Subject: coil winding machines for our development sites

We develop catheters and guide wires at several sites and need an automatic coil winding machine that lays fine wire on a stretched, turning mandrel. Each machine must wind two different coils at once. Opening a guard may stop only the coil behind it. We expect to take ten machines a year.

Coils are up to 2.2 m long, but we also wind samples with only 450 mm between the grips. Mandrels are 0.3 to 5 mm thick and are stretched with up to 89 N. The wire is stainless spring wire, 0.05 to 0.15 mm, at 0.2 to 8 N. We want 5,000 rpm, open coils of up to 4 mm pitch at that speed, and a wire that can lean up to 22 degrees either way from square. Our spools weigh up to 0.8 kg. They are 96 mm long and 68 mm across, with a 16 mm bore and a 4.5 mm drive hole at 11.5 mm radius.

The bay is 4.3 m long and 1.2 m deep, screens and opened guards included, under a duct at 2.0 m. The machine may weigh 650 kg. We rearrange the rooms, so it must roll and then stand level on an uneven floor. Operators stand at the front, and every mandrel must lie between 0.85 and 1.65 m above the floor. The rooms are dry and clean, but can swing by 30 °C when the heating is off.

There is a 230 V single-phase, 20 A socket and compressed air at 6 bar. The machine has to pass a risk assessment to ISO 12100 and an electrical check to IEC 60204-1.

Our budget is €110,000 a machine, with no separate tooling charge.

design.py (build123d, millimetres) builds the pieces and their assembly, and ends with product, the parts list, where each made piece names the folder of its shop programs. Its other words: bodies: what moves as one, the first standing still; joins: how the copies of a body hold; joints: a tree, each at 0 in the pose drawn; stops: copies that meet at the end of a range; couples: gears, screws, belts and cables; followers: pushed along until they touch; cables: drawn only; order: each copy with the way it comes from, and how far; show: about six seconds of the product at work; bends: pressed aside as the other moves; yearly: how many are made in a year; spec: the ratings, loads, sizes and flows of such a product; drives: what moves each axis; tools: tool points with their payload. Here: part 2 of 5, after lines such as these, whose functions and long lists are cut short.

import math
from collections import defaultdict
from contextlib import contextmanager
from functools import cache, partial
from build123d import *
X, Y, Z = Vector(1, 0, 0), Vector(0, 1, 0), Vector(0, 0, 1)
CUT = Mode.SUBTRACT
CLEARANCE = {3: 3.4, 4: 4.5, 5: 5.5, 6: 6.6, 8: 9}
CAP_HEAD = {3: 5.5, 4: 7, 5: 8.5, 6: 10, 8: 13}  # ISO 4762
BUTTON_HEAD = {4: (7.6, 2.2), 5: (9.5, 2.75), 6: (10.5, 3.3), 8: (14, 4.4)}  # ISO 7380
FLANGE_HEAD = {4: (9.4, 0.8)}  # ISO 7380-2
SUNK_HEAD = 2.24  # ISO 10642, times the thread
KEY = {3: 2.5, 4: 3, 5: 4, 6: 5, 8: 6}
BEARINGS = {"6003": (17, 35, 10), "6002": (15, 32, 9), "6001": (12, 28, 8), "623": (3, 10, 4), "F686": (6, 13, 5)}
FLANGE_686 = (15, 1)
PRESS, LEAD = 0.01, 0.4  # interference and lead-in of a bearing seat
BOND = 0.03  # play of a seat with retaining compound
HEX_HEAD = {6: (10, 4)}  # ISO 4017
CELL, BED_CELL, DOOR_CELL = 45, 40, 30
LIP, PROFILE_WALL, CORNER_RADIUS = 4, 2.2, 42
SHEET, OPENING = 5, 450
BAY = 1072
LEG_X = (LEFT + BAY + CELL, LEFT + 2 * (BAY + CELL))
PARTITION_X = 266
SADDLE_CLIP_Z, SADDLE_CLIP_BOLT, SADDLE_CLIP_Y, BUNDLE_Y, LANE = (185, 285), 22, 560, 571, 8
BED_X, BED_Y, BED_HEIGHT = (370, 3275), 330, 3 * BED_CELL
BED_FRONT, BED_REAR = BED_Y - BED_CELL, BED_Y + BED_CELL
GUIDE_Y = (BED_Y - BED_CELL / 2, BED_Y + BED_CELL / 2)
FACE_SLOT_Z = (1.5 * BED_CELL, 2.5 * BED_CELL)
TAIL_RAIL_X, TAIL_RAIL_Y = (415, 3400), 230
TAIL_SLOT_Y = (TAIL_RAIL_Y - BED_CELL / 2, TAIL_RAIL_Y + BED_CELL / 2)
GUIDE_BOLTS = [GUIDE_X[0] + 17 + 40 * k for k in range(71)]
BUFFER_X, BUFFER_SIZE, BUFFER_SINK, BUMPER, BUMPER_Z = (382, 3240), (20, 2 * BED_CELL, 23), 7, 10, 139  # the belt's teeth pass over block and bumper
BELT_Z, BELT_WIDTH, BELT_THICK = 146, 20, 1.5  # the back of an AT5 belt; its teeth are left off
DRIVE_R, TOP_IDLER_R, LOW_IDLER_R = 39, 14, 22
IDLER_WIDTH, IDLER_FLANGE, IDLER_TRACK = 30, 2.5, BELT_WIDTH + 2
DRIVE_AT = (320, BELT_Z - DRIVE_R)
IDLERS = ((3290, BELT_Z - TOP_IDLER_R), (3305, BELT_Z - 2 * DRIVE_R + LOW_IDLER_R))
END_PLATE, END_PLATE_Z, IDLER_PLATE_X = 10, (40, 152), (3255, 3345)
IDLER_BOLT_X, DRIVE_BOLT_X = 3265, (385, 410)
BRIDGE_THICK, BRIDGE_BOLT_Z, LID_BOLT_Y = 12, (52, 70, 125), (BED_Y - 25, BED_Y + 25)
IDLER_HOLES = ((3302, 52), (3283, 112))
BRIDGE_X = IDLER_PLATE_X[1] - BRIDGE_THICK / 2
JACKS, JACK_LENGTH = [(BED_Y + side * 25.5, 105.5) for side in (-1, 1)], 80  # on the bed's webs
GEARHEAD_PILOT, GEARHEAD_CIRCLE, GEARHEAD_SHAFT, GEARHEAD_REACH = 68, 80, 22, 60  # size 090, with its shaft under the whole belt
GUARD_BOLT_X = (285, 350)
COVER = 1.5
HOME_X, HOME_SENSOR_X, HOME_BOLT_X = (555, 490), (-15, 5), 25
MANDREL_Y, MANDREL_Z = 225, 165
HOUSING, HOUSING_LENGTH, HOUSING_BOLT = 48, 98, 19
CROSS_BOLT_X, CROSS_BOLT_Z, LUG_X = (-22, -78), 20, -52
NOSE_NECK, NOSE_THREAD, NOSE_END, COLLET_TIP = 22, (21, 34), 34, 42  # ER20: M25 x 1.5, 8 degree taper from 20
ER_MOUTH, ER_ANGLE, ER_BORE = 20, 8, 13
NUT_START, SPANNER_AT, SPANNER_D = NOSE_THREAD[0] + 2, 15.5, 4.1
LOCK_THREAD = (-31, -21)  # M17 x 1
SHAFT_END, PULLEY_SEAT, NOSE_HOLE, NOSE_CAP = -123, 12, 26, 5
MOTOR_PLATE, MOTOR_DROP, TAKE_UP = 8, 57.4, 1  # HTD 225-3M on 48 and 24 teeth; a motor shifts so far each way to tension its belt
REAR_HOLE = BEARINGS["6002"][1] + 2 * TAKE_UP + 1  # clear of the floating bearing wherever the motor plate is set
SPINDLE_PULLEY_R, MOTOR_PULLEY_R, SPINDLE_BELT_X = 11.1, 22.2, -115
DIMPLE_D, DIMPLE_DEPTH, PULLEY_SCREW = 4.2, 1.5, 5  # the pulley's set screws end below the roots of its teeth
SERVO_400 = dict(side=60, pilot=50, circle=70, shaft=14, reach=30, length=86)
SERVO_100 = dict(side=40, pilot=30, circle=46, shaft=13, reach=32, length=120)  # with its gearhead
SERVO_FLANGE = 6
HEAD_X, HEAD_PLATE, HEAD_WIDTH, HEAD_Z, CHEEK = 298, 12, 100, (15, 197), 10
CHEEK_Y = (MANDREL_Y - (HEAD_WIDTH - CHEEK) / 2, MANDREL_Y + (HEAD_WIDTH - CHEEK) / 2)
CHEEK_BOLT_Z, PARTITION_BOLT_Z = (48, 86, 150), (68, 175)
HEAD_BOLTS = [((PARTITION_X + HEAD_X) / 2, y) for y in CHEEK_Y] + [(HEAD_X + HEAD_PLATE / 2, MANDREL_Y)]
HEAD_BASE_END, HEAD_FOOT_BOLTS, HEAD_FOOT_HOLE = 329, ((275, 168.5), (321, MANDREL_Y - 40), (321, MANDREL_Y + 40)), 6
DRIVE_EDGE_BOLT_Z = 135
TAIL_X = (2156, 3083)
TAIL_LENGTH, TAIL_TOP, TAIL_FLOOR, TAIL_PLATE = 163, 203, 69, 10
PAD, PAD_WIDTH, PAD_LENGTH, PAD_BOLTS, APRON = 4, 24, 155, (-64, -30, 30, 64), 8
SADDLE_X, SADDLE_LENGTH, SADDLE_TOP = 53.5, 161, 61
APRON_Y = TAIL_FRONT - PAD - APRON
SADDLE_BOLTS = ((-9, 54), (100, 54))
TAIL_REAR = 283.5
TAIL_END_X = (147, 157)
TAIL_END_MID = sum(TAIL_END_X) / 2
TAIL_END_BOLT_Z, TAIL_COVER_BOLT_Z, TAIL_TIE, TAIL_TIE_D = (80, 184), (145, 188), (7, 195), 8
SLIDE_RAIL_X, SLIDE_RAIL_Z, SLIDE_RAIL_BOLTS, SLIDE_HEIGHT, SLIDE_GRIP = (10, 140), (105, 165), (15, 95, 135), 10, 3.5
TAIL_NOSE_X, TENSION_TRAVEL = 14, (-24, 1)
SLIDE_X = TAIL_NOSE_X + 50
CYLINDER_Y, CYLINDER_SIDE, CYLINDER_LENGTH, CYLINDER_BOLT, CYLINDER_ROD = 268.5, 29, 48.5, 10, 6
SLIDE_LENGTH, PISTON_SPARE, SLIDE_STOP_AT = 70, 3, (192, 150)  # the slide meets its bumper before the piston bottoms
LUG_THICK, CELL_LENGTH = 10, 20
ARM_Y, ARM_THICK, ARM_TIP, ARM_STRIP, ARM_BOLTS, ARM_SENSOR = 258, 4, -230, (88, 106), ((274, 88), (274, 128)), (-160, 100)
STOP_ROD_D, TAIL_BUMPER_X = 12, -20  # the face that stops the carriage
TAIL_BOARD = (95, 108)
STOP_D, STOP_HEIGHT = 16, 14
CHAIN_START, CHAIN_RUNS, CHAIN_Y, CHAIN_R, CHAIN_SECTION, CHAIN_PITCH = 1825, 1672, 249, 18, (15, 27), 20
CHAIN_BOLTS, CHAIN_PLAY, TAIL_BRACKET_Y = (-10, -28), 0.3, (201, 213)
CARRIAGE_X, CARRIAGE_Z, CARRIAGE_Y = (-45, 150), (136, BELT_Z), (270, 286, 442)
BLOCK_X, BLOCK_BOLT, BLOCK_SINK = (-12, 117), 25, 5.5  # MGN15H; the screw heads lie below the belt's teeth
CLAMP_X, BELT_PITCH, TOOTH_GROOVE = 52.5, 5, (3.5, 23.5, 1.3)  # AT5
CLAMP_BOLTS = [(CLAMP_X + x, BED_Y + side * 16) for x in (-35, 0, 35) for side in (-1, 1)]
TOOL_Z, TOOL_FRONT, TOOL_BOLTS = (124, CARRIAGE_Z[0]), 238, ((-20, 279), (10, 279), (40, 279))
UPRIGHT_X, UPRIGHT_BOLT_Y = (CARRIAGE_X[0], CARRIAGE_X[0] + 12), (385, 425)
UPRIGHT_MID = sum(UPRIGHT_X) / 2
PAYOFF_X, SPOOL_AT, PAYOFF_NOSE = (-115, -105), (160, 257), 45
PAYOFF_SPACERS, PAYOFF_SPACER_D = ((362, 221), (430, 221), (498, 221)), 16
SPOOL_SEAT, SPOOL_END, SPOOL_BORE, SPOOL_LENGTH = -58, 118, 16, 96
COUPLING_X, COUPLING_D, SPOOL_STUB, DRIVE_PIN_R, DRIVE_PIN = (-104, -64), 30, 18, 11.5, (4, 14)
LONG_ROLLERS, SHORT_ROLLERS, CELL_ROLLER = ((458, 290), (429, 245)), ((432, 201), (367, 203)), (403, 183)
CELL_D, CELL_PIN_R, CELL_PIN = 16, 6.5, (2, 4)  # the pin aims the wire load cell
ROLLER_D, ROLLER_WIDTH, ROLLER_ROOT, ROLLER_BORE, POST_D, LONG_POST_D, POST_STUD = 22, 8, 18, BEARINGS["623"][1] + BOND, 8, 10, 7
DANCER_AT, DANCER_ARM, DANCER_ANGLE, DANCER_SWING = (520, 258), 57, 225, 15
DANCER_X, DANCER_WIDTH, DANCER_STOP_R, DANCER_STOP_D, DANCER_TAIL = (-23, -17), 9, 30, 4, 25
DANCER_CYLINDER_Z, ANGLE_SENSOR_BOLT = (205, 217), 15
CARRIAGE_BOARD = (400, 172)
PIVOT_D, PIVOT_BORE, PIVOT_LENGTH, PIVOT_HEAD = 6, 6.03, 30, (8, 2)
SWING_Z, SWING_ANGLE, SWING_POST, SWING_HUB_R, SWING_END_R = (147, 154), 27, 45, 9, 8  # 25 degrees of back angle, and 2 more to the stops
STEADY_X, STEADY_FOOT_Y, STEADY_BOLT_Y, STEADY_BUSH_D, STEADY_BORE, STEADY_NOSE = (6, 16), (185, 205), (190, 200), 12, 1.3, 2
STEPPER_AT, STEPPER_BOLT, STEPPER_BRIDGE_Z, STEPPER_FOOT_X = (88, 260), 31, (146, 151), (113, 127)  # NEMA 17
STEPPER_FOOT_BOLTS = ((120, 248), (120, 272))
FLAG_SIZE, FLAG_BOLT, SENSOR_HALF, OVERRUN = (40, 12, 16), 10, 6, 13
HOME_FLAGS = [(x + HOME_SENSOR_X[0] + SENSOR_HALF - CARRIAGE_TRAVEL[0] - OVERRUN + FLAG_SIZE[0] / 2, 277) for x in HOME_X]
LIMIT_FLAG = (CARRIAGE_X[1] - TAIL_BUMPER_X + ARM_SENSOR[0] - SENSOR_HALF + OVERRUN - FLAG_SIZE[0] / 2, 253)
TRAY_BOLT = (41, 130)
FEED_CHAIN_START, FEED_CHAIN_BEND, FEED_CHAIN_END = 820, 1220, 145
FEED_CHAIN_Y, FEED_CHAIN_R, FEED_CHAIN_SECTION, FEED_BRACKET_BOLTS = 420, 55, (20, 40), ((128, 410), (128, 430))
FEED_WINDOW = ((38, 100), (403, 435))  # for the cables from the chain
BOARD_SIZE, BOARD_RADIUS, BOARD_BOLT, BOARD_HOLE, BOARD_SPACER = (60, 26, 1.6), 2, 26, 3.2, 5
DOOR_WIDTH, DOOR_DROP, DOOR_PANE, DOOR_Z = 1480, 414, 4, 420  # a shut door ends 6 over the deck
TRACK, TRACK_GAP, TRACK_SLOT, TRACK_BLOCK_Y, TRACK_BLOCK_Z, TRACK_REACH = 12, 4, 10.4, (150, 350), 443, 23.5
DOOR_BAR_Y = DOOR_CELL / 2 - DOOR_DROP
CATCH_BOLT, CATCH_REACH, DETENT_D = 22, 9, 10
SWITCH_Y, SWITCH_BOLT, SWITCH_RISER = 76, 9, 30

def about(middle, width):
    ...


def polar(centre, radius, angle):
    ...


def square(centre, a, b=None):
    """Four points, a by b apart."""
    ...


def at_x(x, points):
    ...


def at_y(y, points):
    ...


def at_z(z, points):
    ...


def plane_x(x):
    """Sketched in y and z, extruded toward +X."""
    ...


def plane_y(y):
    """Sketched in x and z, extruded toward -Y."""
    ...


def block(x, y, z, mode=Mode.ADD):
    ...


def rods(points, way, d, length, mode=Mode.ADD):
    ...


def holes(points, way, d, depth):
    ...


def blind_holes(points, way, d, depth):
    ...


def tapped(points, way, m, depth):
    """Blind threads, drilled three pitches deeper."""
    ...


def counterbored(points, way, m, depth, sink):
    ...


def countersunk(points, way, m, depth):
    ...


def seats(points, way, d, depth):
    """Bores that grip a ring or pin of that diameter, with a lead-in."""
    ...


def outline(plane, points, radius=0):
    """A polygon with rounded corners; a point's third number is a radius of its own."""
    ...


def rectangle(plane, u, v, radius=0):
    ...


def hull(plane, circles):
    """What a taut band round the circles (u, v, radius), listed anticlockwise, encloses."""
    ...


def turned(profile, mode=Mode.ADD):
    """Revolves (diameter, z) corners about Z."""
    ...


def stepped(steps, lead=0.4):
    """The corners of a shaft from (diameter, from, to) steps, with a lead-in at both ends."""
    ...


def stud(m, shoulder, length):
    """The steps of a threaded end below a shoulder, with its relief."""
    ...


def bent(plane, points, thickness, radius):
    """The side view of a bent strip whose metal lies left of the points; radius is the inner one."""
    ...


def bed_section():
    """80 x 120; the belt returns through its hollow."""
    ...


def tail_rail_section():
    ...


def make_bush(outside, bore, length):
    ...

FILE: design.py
def make_track_block():
    with BuildPart() as piece:
        block((0, 36), (-8, 22), about(0, 2 * (OPENING - TRACK_BLOCK_Z)))
        holes([(0, 0, 0)], X, CLEARANCE[5], 36)
        countersunk([(TRACK_REACH, 14, TRACK_BLOCK_Z - OPENING)], Z, 5, 2 * (OPENING - TRACK_BLOCK_Z))
    return piece.part


def make_door_detent():
    """Stands behind the shut door's bottom bar, and stops it there."""
    with BuildPart() as detent:
        turned([(0, -SHEET), (6, -SHEET), (6, 0), (26, 0), (26, 4), (16, 5), (16, 8), (DETENT_D, 12), (DETENT_D, 28), (DETENT_D - 3, 30), (0, 30)])
    return detent.part


def make_door_catch():
    """Its soft root cushions the door on the detent, and its lips close behind the stem."""
    with BuildPart() as catch:
        block(about(0, 2 * CATCH_BOLT + 12), about(0, 14), (0, 3))
        block(about(0, 2 * DETENT_D), about(0, 14), (0, CATCH_REACH + 4))
        holes([(0, -7, CATCH_REACH)], Y, DETENT_D, 14)
        extrude(outline(plane_y(7), [(-4.4, CATCH_REACH + 2), (4.4, CATCH_REACH + 2), (5.6, CATCH_REACH + 4), (-5.6, CATCH_REACH + 4)]), 14, mode=CUT)
        holes([(x, 0, 0) for x in about(0, 2 * CATCH_BOLT)], Z, CLEARANCE[4], 3)
    return catch.part


def make_track_detent():
    """The heads of the pivot screws ride over its nose by 1.3, and stay behind it while the door is open"""
    with BuildPart() as detent:
        turned([(0, 0), (5, 0), (5, 13.5), (4, 13.5), (4, 14.5), (2, 15.3), (0, 15.3)])
        with BuildSketch():
            RegularPolygon(KEY[3] / 2, 6, major_radius=False)
        extrude(amount=2, mode=CUT)
    return detent.part


def make_switch_body():
    with BuildPart() as body:
        block(about(0, 32), about(0, 18), (0, SWITCH_RISER))
        holes([(x, 0, 0) for x in about(0, 2 * SWITCH_BOLT)], Z, 4, 12)
    return body.part


def make_switch_head():
    with BuildPart() as head:
        extrude(rectangle(Plane.XY.offset(SWITCH_RISER), about(0, 38), about(0, 22), 3), 15)
        fillet(head.edges().group_by(Axis.Z)[-1], 2)
    return head.part


def actuator_span():
    """From the middle of the door's bottom bar, the heights of the switch's head."""
    low = SWITCH_RISER - (DOOR_Z + DOOR_BAR_Y)
    return low, low + 15


def make_switch_actuator():
    with BuildPart() as actuator:
        block(about(0, 40), (-13, actuator_span()[0]), (-22, 0))
        block(about(0, 20), about(0, 7.8), (0, 1.5))
        holes([(0, 0, 1.5)], -Z, CLEARANCE[4], 24)
        holes([(0, 0, -22)], Z, 8, 10)
    return actuator.part


def make_actuator_head():
    with BuildPart() as head:
        block(about(0, 38), actuator_span(), (-22, -1))
        fillet(head.edges().group_by(Axis.Y)[-1], 2)
    return head.part


def make_light():
    with BuildPart() as light:
        block((LEG_X[0] - 20, LEG_X[1] + 20), about(0, 30), (-4, 0))
        extrude(rectangle(plane_x(LEG_X[0] + 20), about(0, 26), (-16, -2), 5), BAY + CELL - 40)
        holes([(x, 0, 0) for x in LEG_X], -Z, CLEARANCE[5], 4)
    return light.part


# ================================================================ standard parts
def make_screw(kind, m, length):
    with BuildPart() as screw:
        tip = [(0, -length), (m, -length)]
        if kind == "Cap":
            top = m
            turned([*tip, (m, 0), (CAP_HEAD[m], 0), (CAP_HEAD[m], top), (0, top)])
        elif kind == "Button":
            d, top = BUTTON_HEAD[m]
            turned([*tip, (m, 0), (d, 0), (d, 0.15 * top), (0.8 * d, 0.65 * top), (0.45 * d, top), (0, top)])
        elif kind == "Flange":
            (d, top), (wide, rim) = BUTTON_HEAD[m], FLANGE_HEAD[m]
            turned([*tip, (m, 0), (wide, 0), (wide, rim), (0.95 * d, rim), (0.45 * d, top), (0, top)])
        elif kind == "Sunk":
            top = 0
            turned([*tip, (m, (1 - SUNK_HEAD) * m / 2), (SUNK_HEAD * m, 0), (0, 0)])
        else:
            top = 0
            turned([(0, -length), (0.8 * m, -length), (m, 0.1 * m - length), (m, 0), (0, 0)])
        with BuildSketch(Plane.XY.offset(top)):
            RegularPolygon({"Cap": KEY[m], "Set": m / 2}.get(kind, 0.62 * m) / 2, 6, major_radius=False)
        extrude(amount=-0.4 * m, mode=CUT)
    return screw.part


def make_hex_screw(m, length):
    flats, height = HEX_HEAD[m]
    with BuildPart() as screw:
        turned([(0, -length), (0.8 * m, -length), (m, 0.1 * m - length), (m, 0), (0, 0)])
        with BuildSketch():
            RegularPolygon(flats / 2, 6, major_radius=False)
        extrude(amount=height)
    return screw.part


def make_pin(d, length):
    with BuildPart() as pin:
        turned(stepped([(d, 0, length)], 0.1 * d))
    return pin.part


def make_bearing_ring(size, outer):
    bore, outside, width = BEARINGS[size]
    race = round(bore + 0.32 * (outside - bore), 1)
    with BuildPart() as ring:
        rods([(0, 0, 0)], Z, outside if outer else race, width)
        if outer and size == "F686":
            rods([(0, 0, 0)], Z, *FLANGE_686)
        holes([(0, 0, 0)], Z, race + 0.5 if outer else bore, width)
    return ring.part


def make_pulley(radius, bore, width, hub=None, m=0, sides=()):
    """A flanged toothed pulley about its belt's middle; hub is (diameter, z of its end); its set screws lie under the teeth, on those sides along Y."""
    flange = 2 * radius + (6 if radius > 10 else 3)
    steps = [(flange, -width / 2 - 1, -width / 2), (2 * radius, -width / 2, width / 2), (flange, width / 2, width / 2 + 1)]
    with BuildPart() as pulley:
        turned(stepped(steps + ([(hub[0], width / 2 + 1, hub[1])] if hub else []), 0.2))
        holes([(0, 0, -width)], Z, bore, 100)
        for side in sides:
            holes([(0, 0, 0)], Y * side, m, radius + 1)
    return pulley.part


def make_belt(wheels, width, thickness):
    with BuildPart() as belt:
        extrude(hull(Plane.XY, [(u, v, r + thickness) for u, v, r in wheels]), width / 2, both=True)
        extrude(hull(Plane.XY, list(wheels)), width, both=True, mode=CUT)
    return belt.part


def servo_bolts(servo, centre=(0, 0)):
    return [polar(centre, servo["circle"] / 2, 45 + 90 * k) for k in range(4)]


def make_servo_case(side, pilot, circle, shaft, reach, length):
    """The flange's face is z = 0 and the body lies below; the plug for power and encoder stands on +X."""
    half, cut = side / 2, side - (circle / 2 - 4) * math.sqrt(2)
    corners = [(half, cut - half), (half, half - cut), (half - cut, half), (cut - half, half)]
    with BuildPart() as case:
        extrude(rectangle(Plane.XY, about(0, side), about(0, side), 3), -SERVO_FLANGE)
        extrude(outline(Plane.XY, corners + [(-x, -y) for x, y in corners]), -length)
        rods([(0, 0, 0)], Z, pilot, 2.5)
        block((half, half + 8), about(10, 14) if side > 50 else about(0, 14), (4 - length, 22 - length))
        holes(at_z(0, servo_bolts(dict(circle=circle))), -Z, CLEARANCE[4], SERVO_FLANGE)
        holes([(0, 0, 2.5)], -Z, shaft + 0.2, 32.7)
    return case.part


def make_motor_shaft(d, inside, reach):
    with BuildPart() as shaft:
        turned(stepped([(d, -inside, reach)], 0.5))
    return shaft.part


def make_guide_rail(length, width, height, bolts, sink, m=3):
    """A miniature ball guide's rail, along X from 0."""
    half = [(width / 2, 0), (width / 2, 0.55 * height), (width / 2 - 1.2, 0.7 * height), (width / 2, 0.85 * height), (width / 2, height)]
    with BuildPart() as rail:
        extrude(outline(plane_x(0), half + [(-y, z) for y, z in half[::-1]]), length)
        holes([(x, 0, 0) for x in bolts], Z, m + 0.5, height)
        holes([(x, 0, height) for x in bolts], -Z, 2 * m, sink)
    return rail.part


def make_guide_block(size, rail, bolts, thread):
    (length, width, low, top), (rail_width, height) = size, rail
    half = [(rail_width / 2 + 0.05, 0), (rail_width / 2 + 0.05, 0.56 * height), (rail_width / 2 - 1.1, 0.7 * height), (rail_width / 2 + 0.05, 0.84 * height), (rail_width / 2 + 0.05, height + 0.1)]
    with BuildPart() as runner:
        block(about(0, length), about(0, width), (low, top))
        extrude(outline(plane_x(-length), half + [(-y, z) for y, z in half[::-1]]), 2 * length, mode=CUT)
        holes(at_z(top, square((0, 0), *bolts)), -Z, 3, thread)
    return runner.part


def make_chain(low_start, high_start, radius, section, upright):
    """A cable chain as it lies, bent about the origin with both runs toward -X."""
    thick, wide = section
    runs = ((-radius, low_start), (radius, high_start))
    with BuildPart() as chain:
        for wall, mode in ((0, Mode.ADD), (2, CUT)):
            with BuildSketch():
                Circle(radius + thick / 2 - wall)
                Circle(radius - thick / 2 + wall, mode=CUT)
                Rectangle(4 * radius, 4 * radius, align=(Align.MAX, Align.CENTER), mode=CUT)
                for y, start in runs:
                    add(rectangle(Plane.XY, (start, 0), about(y, thick - 2 * wall)))
            extrude(amount=wide / 2 - 1.5 * wall, both=True, mode=mode)
        links = [Location((-CHAIN_PITCH * (k + 0.5), y, 0)) for y, start in runs for k in range(int(-start / CHAIN_PITCH) - 1)]
        with Locations(*links):
            Box(8, thick + 1, wide - 6, mode=CUT)
        if upright:
            block((low_start + sum(CHAIN_BOLTS), low_start), (-radius - thick / 2, -radius - thick / 2 + 5), about(0, wide))
            holes([(low_start + x, -radius, 0) for x in CHAIN_BOLTS], -Y, 5, thick)
        else:
            block((low_start + sum(CHAIN_BOLTS), low_start), (-radius - thick / 2, 8), (wide / 2 - 2, wide / 2))
            holes([(low_start + x, CHAIN_Y - TAIL_SLOT_Y[1], 0) for x in CHAIN_BOLTS], Z, CLEARANCE[4], wide)
    return chain.part


def chain_bend(deck):
    """Where the tailstock's chain turns back."""
    return (CHAIN_RUNS + CHAIN_START + TAIL_X[deck] + TAIL_END_MID) / 2


def make_tail_chain(deck):
    return make_chain(CHAIN_START - chain_bend(deck), TAIL_X[deck] + TAIL_END_MID - chain_bend(deck), CHAIN_R, CHAIN_SECTION, False)


def make_tail_chain_bracket():
    """Under the tailstock's end; its cheeks take the chain's last link."""
    x, near, top = about(TAIL_END_MID, 22), CHAIN_Y - CHAIN_R - CHAIN_SECTION[0] / 2 - CHAIN_PLAY, BED_CELL + CHAIN_SECTION[1] + CHAIN_PLAY
    with BuildPart() as bracket:
        block(x, (TAIL_BRACKET_Y[0] - 5, near), (TAIL_FLOOR - 3, TAIL_FLOOR))
        block(x, (near - 2, near), (SADDLE_TOP, TAIL_FLOOR))
        block(x, (near, near + CHAIN_SECTION[0]), (top, TAIL_FLOOR))
        holes([(TAIL_END_MID, y, TAIL_FLOOR) for y in TAIL_BRACKET_Y], -Z, CLEARANCE[4], 3)
    return bracket.part


def make_carriage_chain_bracket():
    """Under the carriage; its cheeks take the chain's last link, and the cables are tied to its comb."""
    (thick, wide), top, start = FEED_CHAIN_SECTION, CARRIAGE_Z[0], FEED_WINDOW[0][1]
    with BuildPart() as bracket:
        block((start + 8, FEED_CHAIN_END + 3), about(FEED_CHAIN_Y, wide + 2 * CHAIN_PLAY + 4), (2 * FEED_CHAIN_R, top))
        block((start, FEED_CHAIN_END + 3), about(FEED_CHAIN_Y, wide + 2 * CHAIN_PLAY), (2 * FEED_CHAIN_R, top - 2), CUT)
        for k in range(4):
            block((start - 12, start + 8), about(FEED_CHAIN_Y + LANE * (k - 1.5), 4), (top - 2, top))
        holes(at_z(top, FEED_BRACKET_BOLTS), -Z, CLEARANCE[4], 2)
    return bracket.part


def make_amplifier_board():
    with BuildPart() as board:
        extrude(rectangle(Plane.XY, about(0, BOARD_SIZE[0]), about(0, BOARD_SIZE[1]), BOARD_RADIUS), BOARD_SIZE[2])
        holes([(x, 0, 0) for x in about(0, 2 * BOARD_BOLT)], Z, BOARD_HOLE, BOARD_SIZE[2])
    return board.part


def make_proximity_sensor():
    """Its screw hole is the origin. The home type senses at its end toward +Y, the limit type at the side of that end."""
    with BuildPart() as sensor:
        block(about(0, 12), (-24, 6), (0, 9))
        rods([(0, -24, 4.5)], -Y, 7, 16)
        holes([(0, 0, 0)], Z, CLEARANCE[3], 9)
    return sensor.part


# ================================================================ bed and carriage drive
def make_bed():
    with BuildPart() as bed:
        extrude(bed_section(), BED_X[1] - BED_X[0])
    return bed.part


def make_tail_rail():
    with BuildPart() as rail:
        extrude(tail_rail_section(), TAIL_RAIL_X[1] - TAIL_RAIL_X[0])
    return rail.part


def make_nut_bar():
    """Lies in a top slot of the bed, under a guide rail and both buffers."""
    with BuildPart() as bar:
        block((BUFFER_X[0] - 10, BUFFER_X[1] + 10), about(0, 15), (-4, 0))
        holes([(x, 0, 0) for x in GUIDE_BOLTS], -Z, 3, 4)
        holes([(x, 0, 0) for x in BUFFER_X], -Z, 5, 4)
    return bar.part


def make_buffer_block():
    length, width, height = BUFFER_SIZE
    with BuildPart() as buffer:
        block(about(0, length), about(0, width), (0, height))
        counterbored([(0, y, height) for y in about(0, BED_CELL)], -Z, 5, height, BUFFER_SINK)
        holes([(length / 2, 0, BUMPER_Z - BED_HEIGHT)], -X, 4, length)
    return buffer.part


def make_bumper():
    with BuildPart() as bumper:
        turned(stepped([(4, -8, 0), (10, 0, BUMPER)]))
    return bumper.part


def gearhead_bolts():
    return [polar(DRIVE_AT, GEARHEAD_CIRCLE / 2, 45 + 90 * k) for k in range(4)]


def drive_bolts():
    return list(zip(DRIVE_BOLT_X, FACE_SLOT_Z[::-1])) + list(zip(DRIVE_BOLT_X, FACE_SLOT_Z))


def make_drive_plate():
    """Carries the gearmotor on the bed's rear slots"""
    low, top = END_PLATE_Z
    back = BED_REAR + END_PLATE
    with BuildPart() as plate:
        extrude(outline(plane_y(back), [(PARTITION_X, low), (422, low), (422, 115), (368, 115, 8), (368, top), (PARTITION_X, top)]), END_PLATE)
        holes(at_y(back, [DRIVE_AT]), -Y, GEARHEAD_PILOT + 0.1, END_PLATE)
        holes(at_y(back, gearhead_bolts() + drive_bolts()), -Y, CLEARANCE[6], END_PLATE)
        tapped([(x, BED_REAR + END_PLATE / 2, top) for x in GUARD_BOLT_X], -Z, 4, 8)
        tapped([(PARTITION_X, BED_REAR + END_PLATE / 2, DRIVE_EDGE_BOLT_Z)], X, 4, 8)
    return plate.part


def make_drive_guard():
    top = END_PLATE_Z[1]
    with BuildPart() as guard:
        extrude(bent(plane_x(PARTITION_X + 1), [(BED_FRONT - 2, 8), (BED_FRONT - 2, top), (BED_REAR + END_PLATE - 0.5, top)], COVER, COVER), 101)
        holes([(x, BED_REAR + END_PLATE / 2, top) for x in GUARD_BOLT_X], Z, CLEARANCE[4], COVER)
    return guard.part


def make_gearmotor_case():
    with BuildPart() as case:
        rods([(0, 0, 0)], -Z, 90, 60)
        extrude(rectangle(Plane.XY.offset(-60), about(0, 90), about(0, 90), 8), -40)
        extrude(rectangle(Plane.XY.offset(-100), about(0, 80), about(0, 80), 8), -95)
        rods([(0, 0, 0)], Z, GEARHEAD_PILOT, 8)
        block((40, 50), about(0, 20), (-190, -168))
        holes(at_z(0, [polar((0, 0), GEARHEAD_CIRCLE / 2, 45 + 90 * k) for k in range(4)]), -Z, 6, 12)
        holes([(0, 0, 8)], -Z, GEARHEAD_SHAFT + 0.2, 48.2)
    return case.part


def make_idler_plate(side):
    """side -1 is the front plate and 1 the rear one; the bearings go in from the bed's side."""
    face = BED_Y + side * BED_CELL
    _, outside, width = BEARINGS["6001"]
    with BuildPart() as plate:
        block(IDLER_PLATE_X, (face, face + side * END_PLATE), END_PLATE_Z)
        seats(at_y(face, IDLERS), Y * side, outside, width)
        holes(at_y(face, IDLERS), Y * side, 24, END_PLATE)
        holes([(IDLER_BOLT_X, face, z) for z in FACE_SLOT_Z], Y * side, CLEARANCE[6], END_PLATE)
        holes([(BRIDGE_X, face, z) for z in BRIDGE_BOLT_Z] + at_y(face, IDLER_HOLES), Y * side, CLEARANCE[5], END_PLATE)
    return plate.part


def make_front_idler_plate():
    return make_idler_plate(-1)


def make_rear_idler_plate():
    return make_idler_plate(1)


def make_idler_bridge():
    """Its two jack screws push on the bed's end and draw the belt to 500 N; the idler plates then clamp to the slots."""
    with BuildPart() as bridge:
        block(about(BRIDGE_X, BRIDGE_THICK), (BED_FRONT, BED_REAR), END_PLATE_Z)
        tapped([(BRIDGE_X, BED_FRONT, z) for z in BRIDGE_BOLT_Z], Y, 5, 12)
        tapped([(BRIDGE_X, BED_REAR, z) for z in BRIDGE_BOLT_Z], -Y, 5, 12)
        tapped([(BRIDGE_X, y, END_PLATE_Z[1]) for y in LID_BOLT_Y], -Z, 4, 8)
        holes(at_x(IDLER_PLATE_X[1], JACKS), -X, 6, BRIDGE_THICK)
    return bridge.part


def make_idler_lid():
    with BuildPart() as lid:
        extrude(rectangle(Plane.XY.offset(END_PLATE_Z[1]), (IDLER_PLATE_X[0] + 8, IDLER_PLATE_X[1] + 1), about(BED_Y, 2 * (BED_CELL + END_PLATE)), 2), COVER)
        holes([(BRIDGE_X, y, END_PLATE_Z[1]) for y in LID_BOLT_Y], Z, CLEARANCE[4], COVER)
    return lid.part


def make_idler(radius, flange=0):
    bore, _, width = BEARINGS["6001"]
    end, half, track, rim = BED_CELL + width, IDLER_WIDTH / 2, IDLER_TRACK / 2, 2 * (radius + flange)
    drum = [(rim, -half, -track), (2 * radius, -track, track), (rim, track, half)] if flange else [(rim, -half, half)]
    with BuildPart() as idler:
        turned(stepped([(bore + PRESS, -end, -BED_CELL), (16, -BED_CELL, -half), *drum, (16, half, BED_CELL), (bore + PRESS, BED_CELL, end)], 0.5))
    return idler.part


def make_top_idler():
    return make_idler(TOP_IDLER_R)


def make_low_idler():
    """Its flanges keep the belt's return run off the walls of the bed's hollow."""
    return make_idler(LOW_IDLER_R, IDLER_FLANGE)


def make_home_bracket():
    with BuildPart() as bracket:
        extrude(rectangle(Plane.XY, about(0, 66), about(0, 18), 2), 6)
        holes([(x, 0, 0) for x in HOME_SENSOR_X], Z, 3, 6)
        holes([(HOME_BOLT_X, 0, 0)], Z, CLEARANCE[4], 6)
    return bracket.part


# ================================================================ spindle cartridge
def housing_bolts():
    return square((0, 0), 2 * HOUSING_BOLT)


def cross_bolts():
    return [(x, z) for x in CROSS_BOLT_X for z in about(0, 2 * CROSS_BOLT_Z)]


def make_spindle_housing():
    """Both seats are bored from the nose; the rear bearing floats."""
    with BuildPart() as housing:
        block((-HOUSING_LENGTH, 0), about(0, HOUSING), about(0, HOUSING))
        holes([(0, 0, 0)], -X, BEARINGS["6002"][1], HOUSING_LENGTH)
        seats([(0, 0, 0)], -X, BEARINGS["6003"][1], 2 * BEARINGS["6003"][2])
        tapped(at_x(0, housing_bolts()), -X, 4, 10)
        tapped(at_x(-HOUSING_LENGTH, housing_bolts()), X, 4, 10)
        holes(at_y(-HOUSING / 2, cross_bolts()), Y, CLEARANCE[4], HOUSING)
        tapped([(LUG_X, -HOUSING / 2, z) for z in about(0, 2 * CROSS_BOLT_Z)], Y, 4, 9)
    return housing.part


def taper_end():
    return NOSE_END - (ER_MOUTH - ER_BORE) / 2 / math.tan(math.radians(ER_ANGLE))


def spindle_steps():
    (front, _, _), (rear, _, width) = BEARINGS["6003"], BEARINGS["6002"]
    return [(PULLEY_SEAT, SHAFT_END, -HOUSING_LENGTH), (rear + PRESS, -HOUSING_LENGTH, width - HOUSING_LENGTH), (15.7, width - HOUSING_LENGTH, LOCK_THREAD[0]),
            (front, *LOCK_THREAD), (15.6, LOCK_THREAD[1], LOCK_THREAD[1] + 2), (front + PRESS, LOCK_THREAD[1] + 2, 0), (NOSE_NECK, 0, NOSE_THREAD[0] - 1.5), (25, *NOSE_THREAD)]


def make_spindle_shaft():
    """A pin spanner in the neck holds it while the collet nut is tightened; the wire's end is trapped in a slit of the collet."""
    with BuildPart() as shaft:
        turned(stepped(spindle_steps(), 0.8))
        holes([(0, -NOSE_NECK / 2, SPANNER_AT)], Y, SPANNER_D, NOSE_NECK)
        for side in (-1, 1):
            blind_holes([(0, side * PULLEY_SEAT / 2, SPINDLE_BELT_X)], -Y * side, DIMPLE_D, DIMPLE_DEPTH - 0.3)
        blind_holes([(0, 0, NOSE_END)], -Z, ER_BORE, 27)
        turned([(0, NOSE_END), (ER_MOUTH, NOSE_END), (ER_BORE, taper_end()), (0, taper_end())], CUT)
    return shaft.part


def make_spindle_locknut():
    face = -2 * BEARINGS["6003"][2]
    with BuildPart() as nut:
        turned([(17, face - 8), (28, face - 8), (28, face - 2), (22, face), (17.4, face), (17.4, face - 2.5), (17, face - 2.5)])
        with PolarLocations(14, 4):
            Box(4, 4, 100, mode=CUT)
    return nut.part


def make_collet():
    with BuildPart() as collet:
        turned([(1, taper_end() + 1), (ER_BORE, taper_end() + 1), (ER_BORE + 0.2, taper_end() + 1.1), (ER_MOUTH - 0.02, NOSE_END), (ER_MOUTH, NOSE_END + 3), (14, COLLET_TIP), (1, COLLET_TIP)])
    return collet.part


def make_collet_nut():
    with BuildPart() as nut:
        turned([(25, NUT_START), (34, NUT_START), (34, COLLET_TIP - 3), (29, COLLET_TIP), (14, COLLET_TIP), (ER_MOUTH, NOSE_END + 3), (25, NOSE_END + 3)])
        with Locations((0, 0, COLLET_TIP)), PolarLocations(17, 6):
            Box(4, 4, 20, mode=CUT)
    return nut.part


def make_nose_cap():
    with BuildPart() as cap:
        block((0, NOSE_CAP), about(0, HOUSING), about(0, HOUSING))
        holes([(0, 0, 0)], X, NOSE_HOLE, NOSE_CAP)
        holes(at_x(0, housing_bolts()), X, CLEARANCE[4], NOSE_CAP)
    return cap.part

def make_motor_plate():
    """Slides on the housing with its motor, to take the belt and to tension it."""
    top, wide, low = HOUSING / 2, SERVO_400["side"] / 2, -MOTOR_DROP - SERVO_400["side"] / 2
    half = [(top, top), (top, -20, 8), (wide, -27), (wide, low)]
    back = -HOUSING_LENGTH - MOTOR_PLATE
    with BuildPart() as plate:
        extrude(outline(plane_x(back), half + [(-p[0], *p[1:]) for p in half[::-1]]), MOTOR_PLATE)
        holes([(back, 0, 0)], X, REAR_HOLE, MOTOR_PLATE)
        holes([(back, 0, -MOTOR_DROP)], X, SERVO_400["pilot"] + 0.1, MOTOR_PLATE)
        holes(at_x(back, servo_bolts(SERVO_400, (0, -MOTOR_DROP))), X, 4, MOTOR_PLATE)
        with BuildSketch(plane_x(back)), Locations(*housing_bolts()):
            SlotCenterToCenter(2 * TAKE_UP, CLEARANCE[4], rotation=90)
        extrude(amount=MOTOR_PLATE, mode=CUT)
    return plate.part


# ================================================================ headstock
def cheek_bolts():
    return [(y, z) for y in CHEEK_Y for z in CHEEK_BOLT_Z]


def make_head_base():
    """Its three screws are reached from above, and their play lets the headstock be set true to the carriage's travel."""
    with BuildPart() as base:
        block((PARTITION_X, HEAD_BASE_END), about(MANDREL_Y - 2, 122), (0, HEAD_Z[0]))
        countersunk(at_z(0, HEAD_BOLTS), Z, 5, HEAD_Z[0])
        holes(at_z(0, HEAD_FOOT_BOLTS), Z, HEAD_FOOT_HOLE, HEAD_Z[0])
    return base.part


def make_head_plate():
    face = HEAD_X + HEAD_PLATE
    with BuildPart() as plate:
        block((HEAD_X, face), about(MANDREL_Y, HEAD_WIDTH), HEAD_Z)
        holes([(face, MANDREL_Y, MANDREL_Z)], -X, NOSE_HOLE, HEAD_PLATE)
        counterbored(at_x(face, square((MANDREL_Y, MANDREL_Z), 2 * HOUSING_BOLT) + cheek_bolts()), -X, 4, HEAD_PLATE, 4.5)
        tapped(at_z(HEAD_Z[0], HEAD_BOLTS[2:]), Z, 5, 13)
    return plate.part


def make_head_cheek():
    with BuildPart() as cheek:
        block((PARTITION_X, HEAD_X), about(0, CHEEK), HEAD_Z)
        tapped([(HEAD_X, 0, z) for z in CHEEK_BOLT_Z], -X, 4, 10)
        tapped([(PARTITION_X, 0, z) for z in PARTITION_BOLT_Z], X, 4, 9)
        tapped([(HEAD_BOLTS[0][0], 0, HEAD_Z[0])], Z, 5, 13)
    return cheek.part


# ================================================================ tailstock
def make_saddle():
    top = BED_CELL + PAD
    with BuildPart() as saddle:
        extrude(outline(plane_x(SADDLE_X - SADDLE_LENGTH / 2), [(APRON_Y, 4), (APRON_Y + APRON, 4), (APRON_Y + APRON, top), (TAIL_SLOT_Y[0] + PAD_WIDTH / 2, top),
                                                                (TAIL_SLOT_Y[0] + PAD_WIDTH / 2, SADDLE_TOP), (APRON_Y, SADDLE_TOP)]), SADDLE_LENGTH)
        holes([(SADDLE_X + x, APRON_Y, BED_CELL / 2) for x in PAD_BOLTS], Y, CLEARANCE[4], APRON)
        holes([(SADDLE_X, APRON_Y, BED_CELL / 2)], Y, CLEARANCE[6], APRON)
        holes([(SADDLE_X + x, TAIL_SLOT_Y[0], SADDLE_TOP) for x in PAD_BOLTS[1:3]], -Z, CLEARANCE[4], SADDLE_TOP - top)
        tapped(at_y(APRON_Y, SADDLE_BOLTS), Y, 5, 12)
    return saddle.part


def make_slide_pad():
    """z = 0 lies on the rail; the tongue runs in its 8 mm slot."""
    with BuildPart() as pad:
        block(about(0, PAD_LENGTH), about(0, PAD_WIDTH), (0, PAD))
        block(about(0, PAD_LENGTH), about(0, 8), (-3.8, 0))
        holes([(x, 0, PAD) for x in PAD_BOLTS], -Z, 4, 2 * PAD)
        holes([(0, 0, PAD)], -Z, 6.2, 2 * PAD)
    return pad.part


def make_clamp_nut():
    with BuildPart() as nut:
        block(about(0, 30), about(0, 15.6), (-8.3, -LIP))
        holes([(0, 0, 0)], -Z, 6, 10)
    return nut.part


def make_clamp_lever():
    with BuildPart() as lever:
        turned(stepped([(6, -22, 0), (14, 0, 9), (18, 9, 26)], 0.5))
        extrude(outline(plane_y(4), [(0, 14), (68, 32, 2), (68, 39, 2), (0, 25)]), 8)
    return lever.part


def make_tail_plate():
    bolts = [(x, z) for x in SLIDE_RAIL_BOLTS for z in SLIDE_RAIL_Z]
    front = APRON_Y - TAIL_PLATE
    with BuildPart() as plate:
        extrude(outline(plane_y(APRON_Y), [(0, TAIL_TOP), (0, 88, 8), (-37, 58), (-37, 47), (TAIL_LENGTH, 47), (TAIL_LENGTH, TAIL_TOP)], 2), TAIL_PLATE)
        holes(at_y(front, SADDLE_BOLTS), Y, CLEARANCE[5], TAIL_PLATE)
        countersunk(at_y(front, [TAIL_TIE] + [(TAIL_END_MID, z) for z in TAIL_END_BOLT_Z]), Y, 4, TAIL_PLATE)
        tapped(at_y(APRON_Y, bolts), -Y, 3, 6)
    return plate.part


def cylinder_bolts():
    return [(CYLINDER_Y + s * CYLINDER_BOLT, MANDREL_Z + s * CYLINDER_BOLT) for s in (-1, 1)]


def make_tail_end():
    with BuildPart() as end:
        extrude(rectangle(plane_x(TAIL_END_X[0]), (APRON_Y, TAIL_REAR), (TAIL_FLOOR, TAIL_TOP - COVER), 2), TAIL_PLATE)
        for y in (210, 225, 240):
            extrude(rectangle(plane_x(TAIL_END_X[0]), about(y, 8), (105, 170), 3.5), TAIL_PLATE, mode=CUT)
        counterbored(at_x(TAIL_END_X[1], cylinder_bolts()), -X, 3, TAIL_PLATE, 3.5)
        holes(at_x(TAIL_END_X[1], ARM_BOLTS[:1]), -X, 4, TAIL_PLATE)
        holes(at_x(TAIL_END_X[1], [ARM_BOLTS[1], SLIDE_STOP_AT]), -X, CLEARANCE[4], TAIL_PLATE)
        tapped([(TAIL_END_MID, y, TAIL_FLOOR) for y in TAIL_BRACKET_Y], Z, 4, 8)
        tapped([(TAIL_END_MID, APRON_Y, z) for z in TAIL_END_BOLT_Z], Y, 4, 12)
        tapped([(TAIL_END_MID, TAIL_REAR, z) for z in TAIL_COVER_BOLT_Z], -Y, 4, 8)
    return end.part


def make_spacer(d, length, m):
    with BuildPart() as spacer:
        turned(stepped([(d, 0, length)]))
        tapped([(0, 0, 0)], Z, m, 12)
        tapped([(0, 0, length)], -Z, m, 12)
    return spacer.part


def make_tail_tie():
    return make_spacer(TAIL_TIE_D, TAIL_REAR - APRON_Y, 4)


def make_carriage_stop_rod():
    """Carries the bumper that stops the carriage short of the tail collet, wherever the tailstock is set."""
    return make_spacer(STOP_ROD_D, TAIL_END_X[0] - ARM_THICK - TAIL_BUMPER_X - BUMPER, 4)


def slide_stop_x():
    return SLIDE_X + SLIDE_LENGTH / 2 + TENSION_TRAVEL[1] + BUMPER


def make_slide_stop_rod():
    """Carries the bumper that catches the slide when a mandrel breaks, so that the load cell takes no blow."""
    return make_spacer(STOP_ROD_D, TAIL_END_X[0] - slide_stop_x(), 4)


def make_tail_stop():
    return make_bush(STOP_D, CLEARANCE[6], STOP_HEIGHT)


def tail_cover_bolts():
    return [TAIL_TIE] + [(TAIL_END_MID, z) for z in TAIL_COVER_BOLT_Z]


def make_tail_cover():
    with BuildPart() as cover:
        extrude(bent(plane_x(0), [(APRON_Y + 0.3, TAIL_TOP - COVER), (TAIL_REAR, TAIL_TOP - COVER), (TAIL_REAR, TAIL_FLOOR)], COVER, COVER), TAIL_END_X[1] + 2)
        holes(at_y(TAIL_REAR, tail_cover_bolts()), Y, CLEARANCE[4], COVER)
    return cover.part


def slide_block_bolts():
    return [p for z in SLIDE_RAIL_Z for p in square((SLIDE_X, z), 16, 15)]


def make_slide_plate():
    near, far = APRON_Y + SLIDE_HEIGHT, MANDREL_Y - HOUSING / 2
    with BuildPart() as plate:
        block(about(SLIDE_X, SLIDE_LENGTH), (near, near + 6), (92, MANDREL_Z))
        block(about(SLIDE_X, SLIDE_LENGTH), (near, far), about(MANDREL_Z, HOUSING + 2))
        counterbored(at_y(far, slide_block_bolts()), -Y, 3, far - near, far - near - SLIDE_GRIP)
        holes([(TAIL_NOSE_X - x, far, MANDREL_Z + z) for x, z in cross_bolts()], -Y, 4, far - near)
    return plate.part


def make_tension_lug():
    near = MANDREL_Y + HOUSING / 2
    with BuildPart() as lug:
        block(about(0, LUG_THICK), (near, near + 28), about(MANDREL_Z, HOUSING + 2))
        holes([(0, near, z) for z in about(MANDREL_Z, 2 * CROSS_BOLT_Z)], Y, CLEARANCE[4], 28)
        holes([(-LUG_THICK / 2, CYLINDER_Y, MANDREL_Z)], X, 4, LUG_THICK)
    return lug.part


def make_mandrel_cell():
    with BuildPart() as cell:
        turned(stepped([(4, -7, 0), (16, 0, CELL_LENGTH), (4, CELL_LENGTH, CELL_LENGTH + 7)]))
    return cell.part


def make_cylinder_body():
    """Its foot is z = 0."""
    with BuildPart() as body:
        extrude(rectangle(Plane.XY, about(0, CYLINDER_SIDE), about(0, CYLINDER_SIDE), 2), CYLINDER_LENGTH)
        holes([(0, 0, 3)], Z, CYLINDER_ROD + 0.1, CYLINDER_LENGTH)
        holes([(s * CYLINDER_BOLT, s * CYLINDER_BOLT, 0) for s in (-1, 1)], Z, 3, 8)
    return body.part


def rod_end():
    """The piston rod's end, from the cylinder's foot."""
    return TAIL_END_X[0] - (TAIL_NOSE_X - LUG_X + LUG_THICK / 2 + CELL_LENGTH)


def make_cylinder_rod():
    with BuildPart() as rod:
        turned(stepped([(CYLINDER_ROD, 3 + TENSION_TRAVEL[1] + PISTON_SPARE, rod_end())]))
        holes([(0, 0, rod_end())], -Z, 4, 9)
    return rod.part


def make_limit_arm():
    """Carries the carriage's right limit sensor, so that the limit follows the tailstock, and the amplifier."""
    low, high = ARM_STRIP
    with BuildPart() as arm:
        extrude(bent(Plane.XY.offset(78), [(ARM_TIP, ARM_Y), (TAIL_END_X[0], ARM_Y), (TAIL_END_X[0], TAIL_REAR - 1)], ARM_THICK, ARM_THICK), 60)
        extrude(outline(plane_y(ARM_Y + 5), [(ARM_TIP - 5, high), (60, high, 4), (60, 145), (ARM_TIP - 5, 145)]), 10, mode=CUT)
        extrude(outline(plane_y(ARM_Y + 5), [(ARM_TIP - 5, low), (60, low, 4), (60, 65), (ARM_TIP - 5, 65)]), 10, mode=CUT)
        holes(at_x(TAIL_END_X[0], ARM_BOLTS), -X, CLEARANCE[4], ARM_THICK)
        holes(at_y(ARM_Y, [ARM_SENSOR] + [(x, TAIL_BOARD[1]) for x in about(TAIL_BOARD[0], 2 * BOARD_BOLT)]), Y, 3, ARM_THICK)
    return arm.part


# ================================================================ carriage
def block_bolts():
    return [p for x in BLOCK_X for y in GUIDE_Y for p in square((x, y), BLOCK_BOLT)]


def belt_grooves():
    return [(x, BED_Y) for x in range(CARRIAGE_X[0], CARRIAGE_X[1] + 1, BELT_PITCH)]


def make_carriage_plate():
    """Its grooves take the belt's teeth from edge to edge, nine of each end under the clamp; their flanks are upright"""
    (left, right), (low, top), (lip, front, back) = CARRIAGE_X, CARRIAGE_Z, CARRIAGE_Y
    with BuildPart() as plate:
        extrude(outline(Plane.XY.offset(low), [(left, lip), (52, lip), (52, front, 7), (right, front), (right, back), (left, back)], 3), top - low)
        counterbored(at_z(top, block_bolts()), -Z, 3, top - low, BLOCK_SINK)
        counterbored(at_z(top, TOOL_BOLTS), -Z, 4, top - low, 4.5)
        counterbored([(UPRIGHT_MID, y, low) for y in UPRIGHT_BOLT_Y], Z, 5, top - low, 5.5)
        holes(at_z(top, [*CLAMP_BOLTS, *FEED_BRACKET_BOLTS]), -Z, 4, top - low)
        with BuildSketch(Plane.XY.offset(top)), Locations(*belt_grooves()):
            RectangleRounded(*TOOTH_GROOVE[:2], 1.25)
        extrude(amount=-TOOTH_GROOVE[2], mode=CUT)
        extrude(rectangle(Plane.XY.offset(low), *FEED_WINDOW, 7), top - low, mode=CUT)
    return plate.part


def make_belt_clamp():
    """Holds the teeth of both belt ends down in the carriage's grooves; its feet stay 0.2 clear, so that the screws bear on the belt."""
    (left, near), (right, far) = CLAMP_BOLTS[0], CLAMP_BOLTS[-1]
    with BuildPart() as clamp:
        block((left - 10, right + 10), (near - 6, far + 6), (BELT_Z + 0.2, BELT_Z + 8))
        block((left - 10, right + 10), about(BED_Y, BELT_WIDTH + 0.6), (BELT_Z, BELT_Z + BELT_THICK), CUT)
        holes(at_z(BELT_Z, CLAMP_BOLTS), Z, CLEARANCE[4], 8)
    return clamp.part


def dancer_roller():
    return polar(DANCER_AT, DANCER_ARM, DANCER_ANGLE)


def dancer_stops():
    spread = DANCER_SWING + math.degrees(math.asin((DANCER_WIDTH + DANCER_STOP_D) / 2 / DANCER_STOP_R))
    return [polar(DANCER_AT, DANCER_STOP_R, DANCER_ANGLE + side * spread) for side in (-1, 1)]


def dancer_cylinder_bolts():
    return [(DANCER_AT[0] + DANCER_TAIL, z) for z in DANCER_CYLINDER_Z]


def angle_sensor_bolts():
    return [polar(DANCER_AT, ANGLE_SENSOR_BOLT, angle) for angle in (150, 330)]


def make_upright():
    (left, right), foot = UPRIGHT_X, CARRIAGE_Z[1]
    with BuildPart() as upright:
        extrude(outline(plane_x(left), [(350, foot, 0), (CARRIAGE_Y[2], foot, 0), (490, 196, 10), (555, 196), (555, 276), (484, 276), (484, 232, 8), (350, 232)], 5), right - left)
        for x, way in ((right, -X), (left, X)):
            seats(at_x(x, [DANCER_AT]), way, BEARINGS["F686"][1], right - left)
        seats(at_x(right, dancer_stops()), -X, DANCER_STOP_D + BOND + PRESS, right - left)
        holes(at_x(right, PAYOFF_SPACERS), -X, CLEARANCE[5], right - left)
        holes(at_x(right, SHORT_ROLLERS), -X, 4, right - left)
        countersunk(at_x(left, [CELL_ROLLER]), X, 4, right - left)
        blind_holes([(right, CELL_ROLLER[0], CELL_ROLLER[1] + CELL_PIN_R)], -X, CELL_PIN[0] + 0.1, CELL_PIN[1] + 1)
        holes(at_x(right, dancer_cylinder_bolts() + angle_sensor_bolts() + [(y, CARRIAGE_BOARD[1]) for y in about(CARRIAGE_BOARD[0], 2 * BOARD_BOLT)]), -X, 3, right - left)
        tapped([(UPRIGHT_MID, y, foot) for y in UPRIGHT_BOLT_Y], Z, 5, 13)
    return upright.part


def make_payoff_plate():
    left, right = PAYOFF_X
    with BuildPart() as plate:
        extrude(hull(plane_x(left), [(*SPOOL_AT, PAYOFF_NOSE), (502, 222, 14), (502, 284, 20)]), right - left)
        holes(at_x(left, [SPOOL_AT]), X, SERVO_100["pilot"] + 0.3, right - left)
        holes(at_x(left, servo_bolts(SERVO_100, SPOOL_AT)), X, 4, right - left)
        holes(at_x(left, PAYOFF_SPACERS + LONG_ROLLERS), X, CLEARANCE[5], right - left)
    return plate.part


def make_payoff_spacer():
    return make_spacer(PAYOFF_SPACER_D, UPRIGHT_X[0] - PAYOFF_X[1], 5)


def make_spool_shaft():
    """The pin in its flange drives the spool, and the collar keeps the spool on the pin."""
    flange, d = COUPLING_X[1], SPOOL_BORE - 0.05
    with BuildPart() as shaft:
        turned(stepped([(d, flange - SPOOL_STUB, flange), (COUPLING_D, flange, SPOOL_SEAT), (d, SPOOL_SEAT, SPOOL_END)], 0.8))
        holes([(DRIVE_PIN_R, 0, flange)], Z, DRIVE_PIN[0] + BOND, SPOOL_SEAT - flange)
    return shaft.part


def make_spool_coupling():
    """Slit along one side; two screws draw it on to each shaft."""
    start, end = COUPLING_X
    with BuildPart() as coupling:
        turned(stepped([(COUPLING_D, start, end)], 0.8))
        holes([(0, 0, start)], Z, SERVO_100["shaft"], end - start)
        holes([(0, 0, end)], -Z, SPOOL_BORE, SPOOL_STUB + 0.5)
        block(about(0, 1.2), (0, COUPLING_D), COUPLING_X, CUT)
        holes([(6, 11, start + 6 + k * (end - start - 12) / 3) for k in range(4)], X, 7, 10)
    return coupling.part


def make_spool_holder():
    with BuildPart() as holder:
        turned(stepped([(56, 0, 12), (32, 12, 40)], 1.5))
        holes([(0, 0, 0)], Z, SPOOL_BORE, 40)
        holes([(16, 0, 26)], -X, 4, 16)
    return holder.part


def make_collar():
    with BuildPart() as collar:
        turned(stepped([(30, 0, 11)], 0.6))
        holes([(0, 0, 0)], Z, SPOOL_BORE, 11)
        block((0, 16), about(0, 1.2), (0, 11), CUT)
    return collar.part


def make_spool():
    with BuildPart() as spool:
        turned(stepped([(68, 0, 9), (36, 9, SPOOL_LENGTH - 9), (68, SPOOL_LENGTH - 9, SPOOL_LENGTH)], 1.5))
        holes([(0, 0, 0)], Z, SPOOL_BORE, SPOOL_LENGTH)
        holes([(DRIVE_PIN_R, 0, 0)], Z, DRIVE_PIN[0] + 0.5, 10)
    return spool.part


def make_spool_wire():
    with BuildPart() as wire:
        rods([(0, 0, 9)], Z, 46, SPOOL_LENGTH - 18)
        holes([(0, 0, 0)], Z, 36, SPOOL_LENGTH)
    return wire.part


def post_steps(foot, d=POST_D):
    """A post from its foot at x = foot to the roller's bearing, which lies about x = 0."""
    seat = -BEARINGS["623"][2] / 2
    return [(d, foot, seat - 3), (5, seat - 3, seat)]


def make_roller_post(foot):
    """Screwed in by a pin through its cross hole."""
    with BuildPart() as post:
        turned(stepped(stud(4, foot, POST_STUD) + post_steps(foot), 0.3))
        tapped([(0, 0, post_steps(foot)[-1][2])], -Z, 3, 7.5)
        holes([(0, -POST_D / 2, foot + 3)], Y, 2.5, POST_D)
    return post.part


def make_long_roller_post():
    steps = post_steps(PAYOFF_X[1], LONG_POST_D)
    with BuildPart() as post:
        turned(stepped(steps, 0.3))
        tapped([(0, 0, steps[-1][2])], -Z, 3, 7.5)
        tapped([(0, 0, PAYOFF_X[1])], Z, 5, 12)
    return post.part


def make_short_roller_post():
    return make_roller_post(UPRIGHT_X[1])


def make_dancer_roller_post():
    return make_roller_post(DANCER_X[1])


def make_wire_cell():
    """It measures toward its pin, which stands on +X."""
    foot = UPRIGHT_X[1]
    steps = post_steps(foot, CELL_D)
    with BuildPart() as cell:
        turned(stepped(steps, 0.3))
        rods([(CELL_PIN_R, 0, foot)], -Z, *CELL_PIN)
        holes([(0, 0, steps[-1][2])], -Z, 3, 7.5)
        holes([(0, 0, foot)], Z, 4, 9)
    return cell.part


def make_guide_roller():
    half = [(0, ROLLER_WIDTH / 2), (ROLLER_D, ROLLER_WIDTH / 2), (ROLLER_D, 2.5), (ROLLER_ROOT, 0.5)]
    with BuildPart() as roller:
        turned(half + [(d, -z) for d, z in half[::-1]])
        seats([(0, 0, ROLLER_WIDTH / 2)], -Z, ROLLER_BORE + PRESS, ROLLER_WIDTH)
    return roller.part


def make_pivot_shaft():
    with BuildPart() as shaft:
        turned(stepped([(PIVOT_HEAD[0], -PIVOT_HEAD[1], 0), (PIVOT_D + PRESS / 2, 0, PIVOT_LENGTH)], 0.3))
    return shaft.part


def make_dancer_spacer():
    return make_bush(8.2, 6.1, DANCER_X[0] - UPRIGHT_X[1] - FLANGE_686[1])


def make_dancer_arm():
    """The wire lifts its roller; the air cylinder pushes up under its tail."""
    left, right = DANCER_X
    with BuildPart() as arm:
        with BuildSketch(plane_x(left)):
            with Locations(DANCER_AT):
                Circle(9)
            for angle, length in ((DANCER_ANGLE, DANCER_ARM), (0, DANCER_TAIL + 3)):
                with Locations(polar(DANCER_AT, length / 2, angle)):
                    SlotCenterToCenter(length, DANCER_WIDTH, rotation=angle)
        extrude(amount=right - left)
        fillet([e for e in arm.edges().filter_by(Axis.X) if 8.9 < math.dist((e.center().Y, e.center().Z), DANCER_AT) < 9.1 and abs(e.center().Z - DANCER_AT[1]) > 0.1], 3.5)
        holes(at_x(left, [DANCER_AT]), X, PIVOT_BORE, right - left)
        holes(at_x(left, [dancer_roller()]), X, 4, right - left)
        holes([((left + right) / 2, DANCER_AT[0], DANCER_AT[1] + 9)], -Z, 3, 9)
    return arm.part


def make_dancer_cylinder():
    y, left = DANCER_AT[0] + DANCER_TAIL, UPRIGHT_X[1]
    with BuildPart() as body:
        block((left, left + 20), about(y, 14), (198, 240))
        holes(at_x(left, dancer_cylinder_bolts()), X, CLEARANCE[3], 20)
        block((left + 7, left + 20), about(y, 7), (201, 221), CUT)
        holes([(sum(DANCER_X) / 2, y, 240)], -Z, 3.1, 18)
    return body.part


def make_dancer_plunger():
    with BuildPart() as plunger:
        turned([(0, -24), (3, -24), (3, -1), (1, 0), (0, 0)])
    return plunger.part


def make_angle_sensor():
    with BuildPart() as sensor:
        extrude(hull(Plane.XY, [(-ANGLE_SENSOR_BOLT, 0, 4), (0, -0.1, 11), (ANGLE_SENSOR_BOLT, 0, 4), (0, 0.1, 11)]), 3)
        rods([(0, 0, 0)], Z, 21, 14)
        holes([(0, 0, 0)], Z, 16, 7)
        holes([(x, 0, 0) for x in about(0, 2 * ANGLE_SENSOR_BOLT)], Z, CLEARANCE[3], 3)
    return sensor.part


def swing_stops():
    spread = SWING_ANGLE + math.degrees(math.asin((SWING_HUB_R + DANCER_STOP_D / 2) / SWING_POST) - math.asin((SWING_HUB_R - SWING_END_R) / SWING_POST))
    return [polar((0, MANDREL_Y), SWING_POST, 90 + side * spread) for side in (-1, 1)]


def flag_bolts(*flags):
    return [(u, y) for x, y in flags for u in about(x, 2 * FLAG_BOLT)]


def steady_bolts():
    return [(sum(STEADY_X) / 2, y) for y in STEADY_BOLT_Y]


def make_tool_base():
    (low, top), back, nose, side = TOOL_Z, BED_FRONT - 2, STEADY_FOOT_Y[0] - 2, STEADY_X[1] + 4
    with BuildPart() as base:
        extrude(outline(Plane.XY.offset(low), [(-35, back), (-35, TOOL_FRONT), (-14, TOOL_FRONT, 7), (-14, nose, 8), (side, nose), (side, TOOL_FRONT, 7),
                                               (CARRIAGE_X[1], TOOL_FRONT), (CARRIAGE_X[1], back)], 3), top - low)
        for z, way in ((top, -Z), (low, Z)):
            seats([(0, MANDREL_Y, z)], way, BEARINGS["F686"][1], top - low)
        seats(at_z(top, swing_stops()), -Z, DANCER_STOP_D + BOND + PRESS, top - low)
        holes(at_z(top, [*TOOL_BOLTS, *STEPPER_FOOT_BOLTS, *flag_bolts(LIMIT_FLAG, *HOME_FLAGS)]), -Z, 4, top - low)
        holes(at_z(top, steady_bolts()), -Z, CLEARANCE[4], top - low)
        tapped(at_y(TOOL_FRONT, [TRAY_BOLT]), Y, 4, 9)
    return base.part


def make_mandrel_steady():
    """Reaches over the swing arm's hub, and holds the bush that takes the wire's side pull off the mandrel; it is taken off for mandrels over 6."""
    (left, right), (near, far), foot = STEADY_X, STEADY_FOOT_Y, TOOL_Z[1]
    under, top, back = SWING_Z[1] + 1, MANDREL_Z + 12, MANDREL_Y + 9
    with BuildPart() as steady:
        extrude(outline(plane_x(left), [(near, foot, 0), (far, foot, 0), (far, under, 5), (back, under), (back, top), (far, top, 8), (near, under + 2, 8)], 3), right - left)
        holes([(left, MANDREL_Y, MANDREL_Z)], X, STEADY_BUSH_D + BOND, right - left)
        holes([((left + right) / 2, MANDREL_Y, top)], -Z, 3, top - MANDREL_Z)
        tapped(at_z(foot, steady_bolts()), Z, 4, 9)
    return steady.part


def make_steady_bush():
    """A change part, bored 0.1 over the coil, so that the machine winds either way; its nose stands 2 from the winding point."""
    left, right = STEADY_X
    with BuildPart() as bush:
        turned([(STEADY_BORE, STEADY_NOSE), (4, STEADY_NOSE), (STEADY_BUSH_D - 2, left), (STEADY_BUSH_D, left + 0.5), (STEADY_BUSH_D, right), (7, right), (STEADY_BORE, left)])
    return bush.part


def make_stepper_bridge():
    """Its wide holes let it shift, to take the belt and to tension it."""
    (low, top), y = STEPPER_BRIDGE_Z, about(STEPPER_AT[1], 44)
    with BuildPart() as bridge:
        block((STEPPER_AT[0] - 26, STEPPER_FOOT_X[1]), y, (low, top))
        block(STEPPER_FOOT_X, y, (TOOL_Z[1], low))
        holes(at_z(low, [STEPPER_AT]), Z, 22.2, top - low)
        countersunk(at_z(low, square(STEPPER_AT, STEPPER_BOLT)), Z, 3, top - low)
        holes(at_z(top, STEPPER_FOOT_BOLTS), -Z, 4 + 2 * TAKE_UP, top - TOOL_Z[1])
    return bridge.part
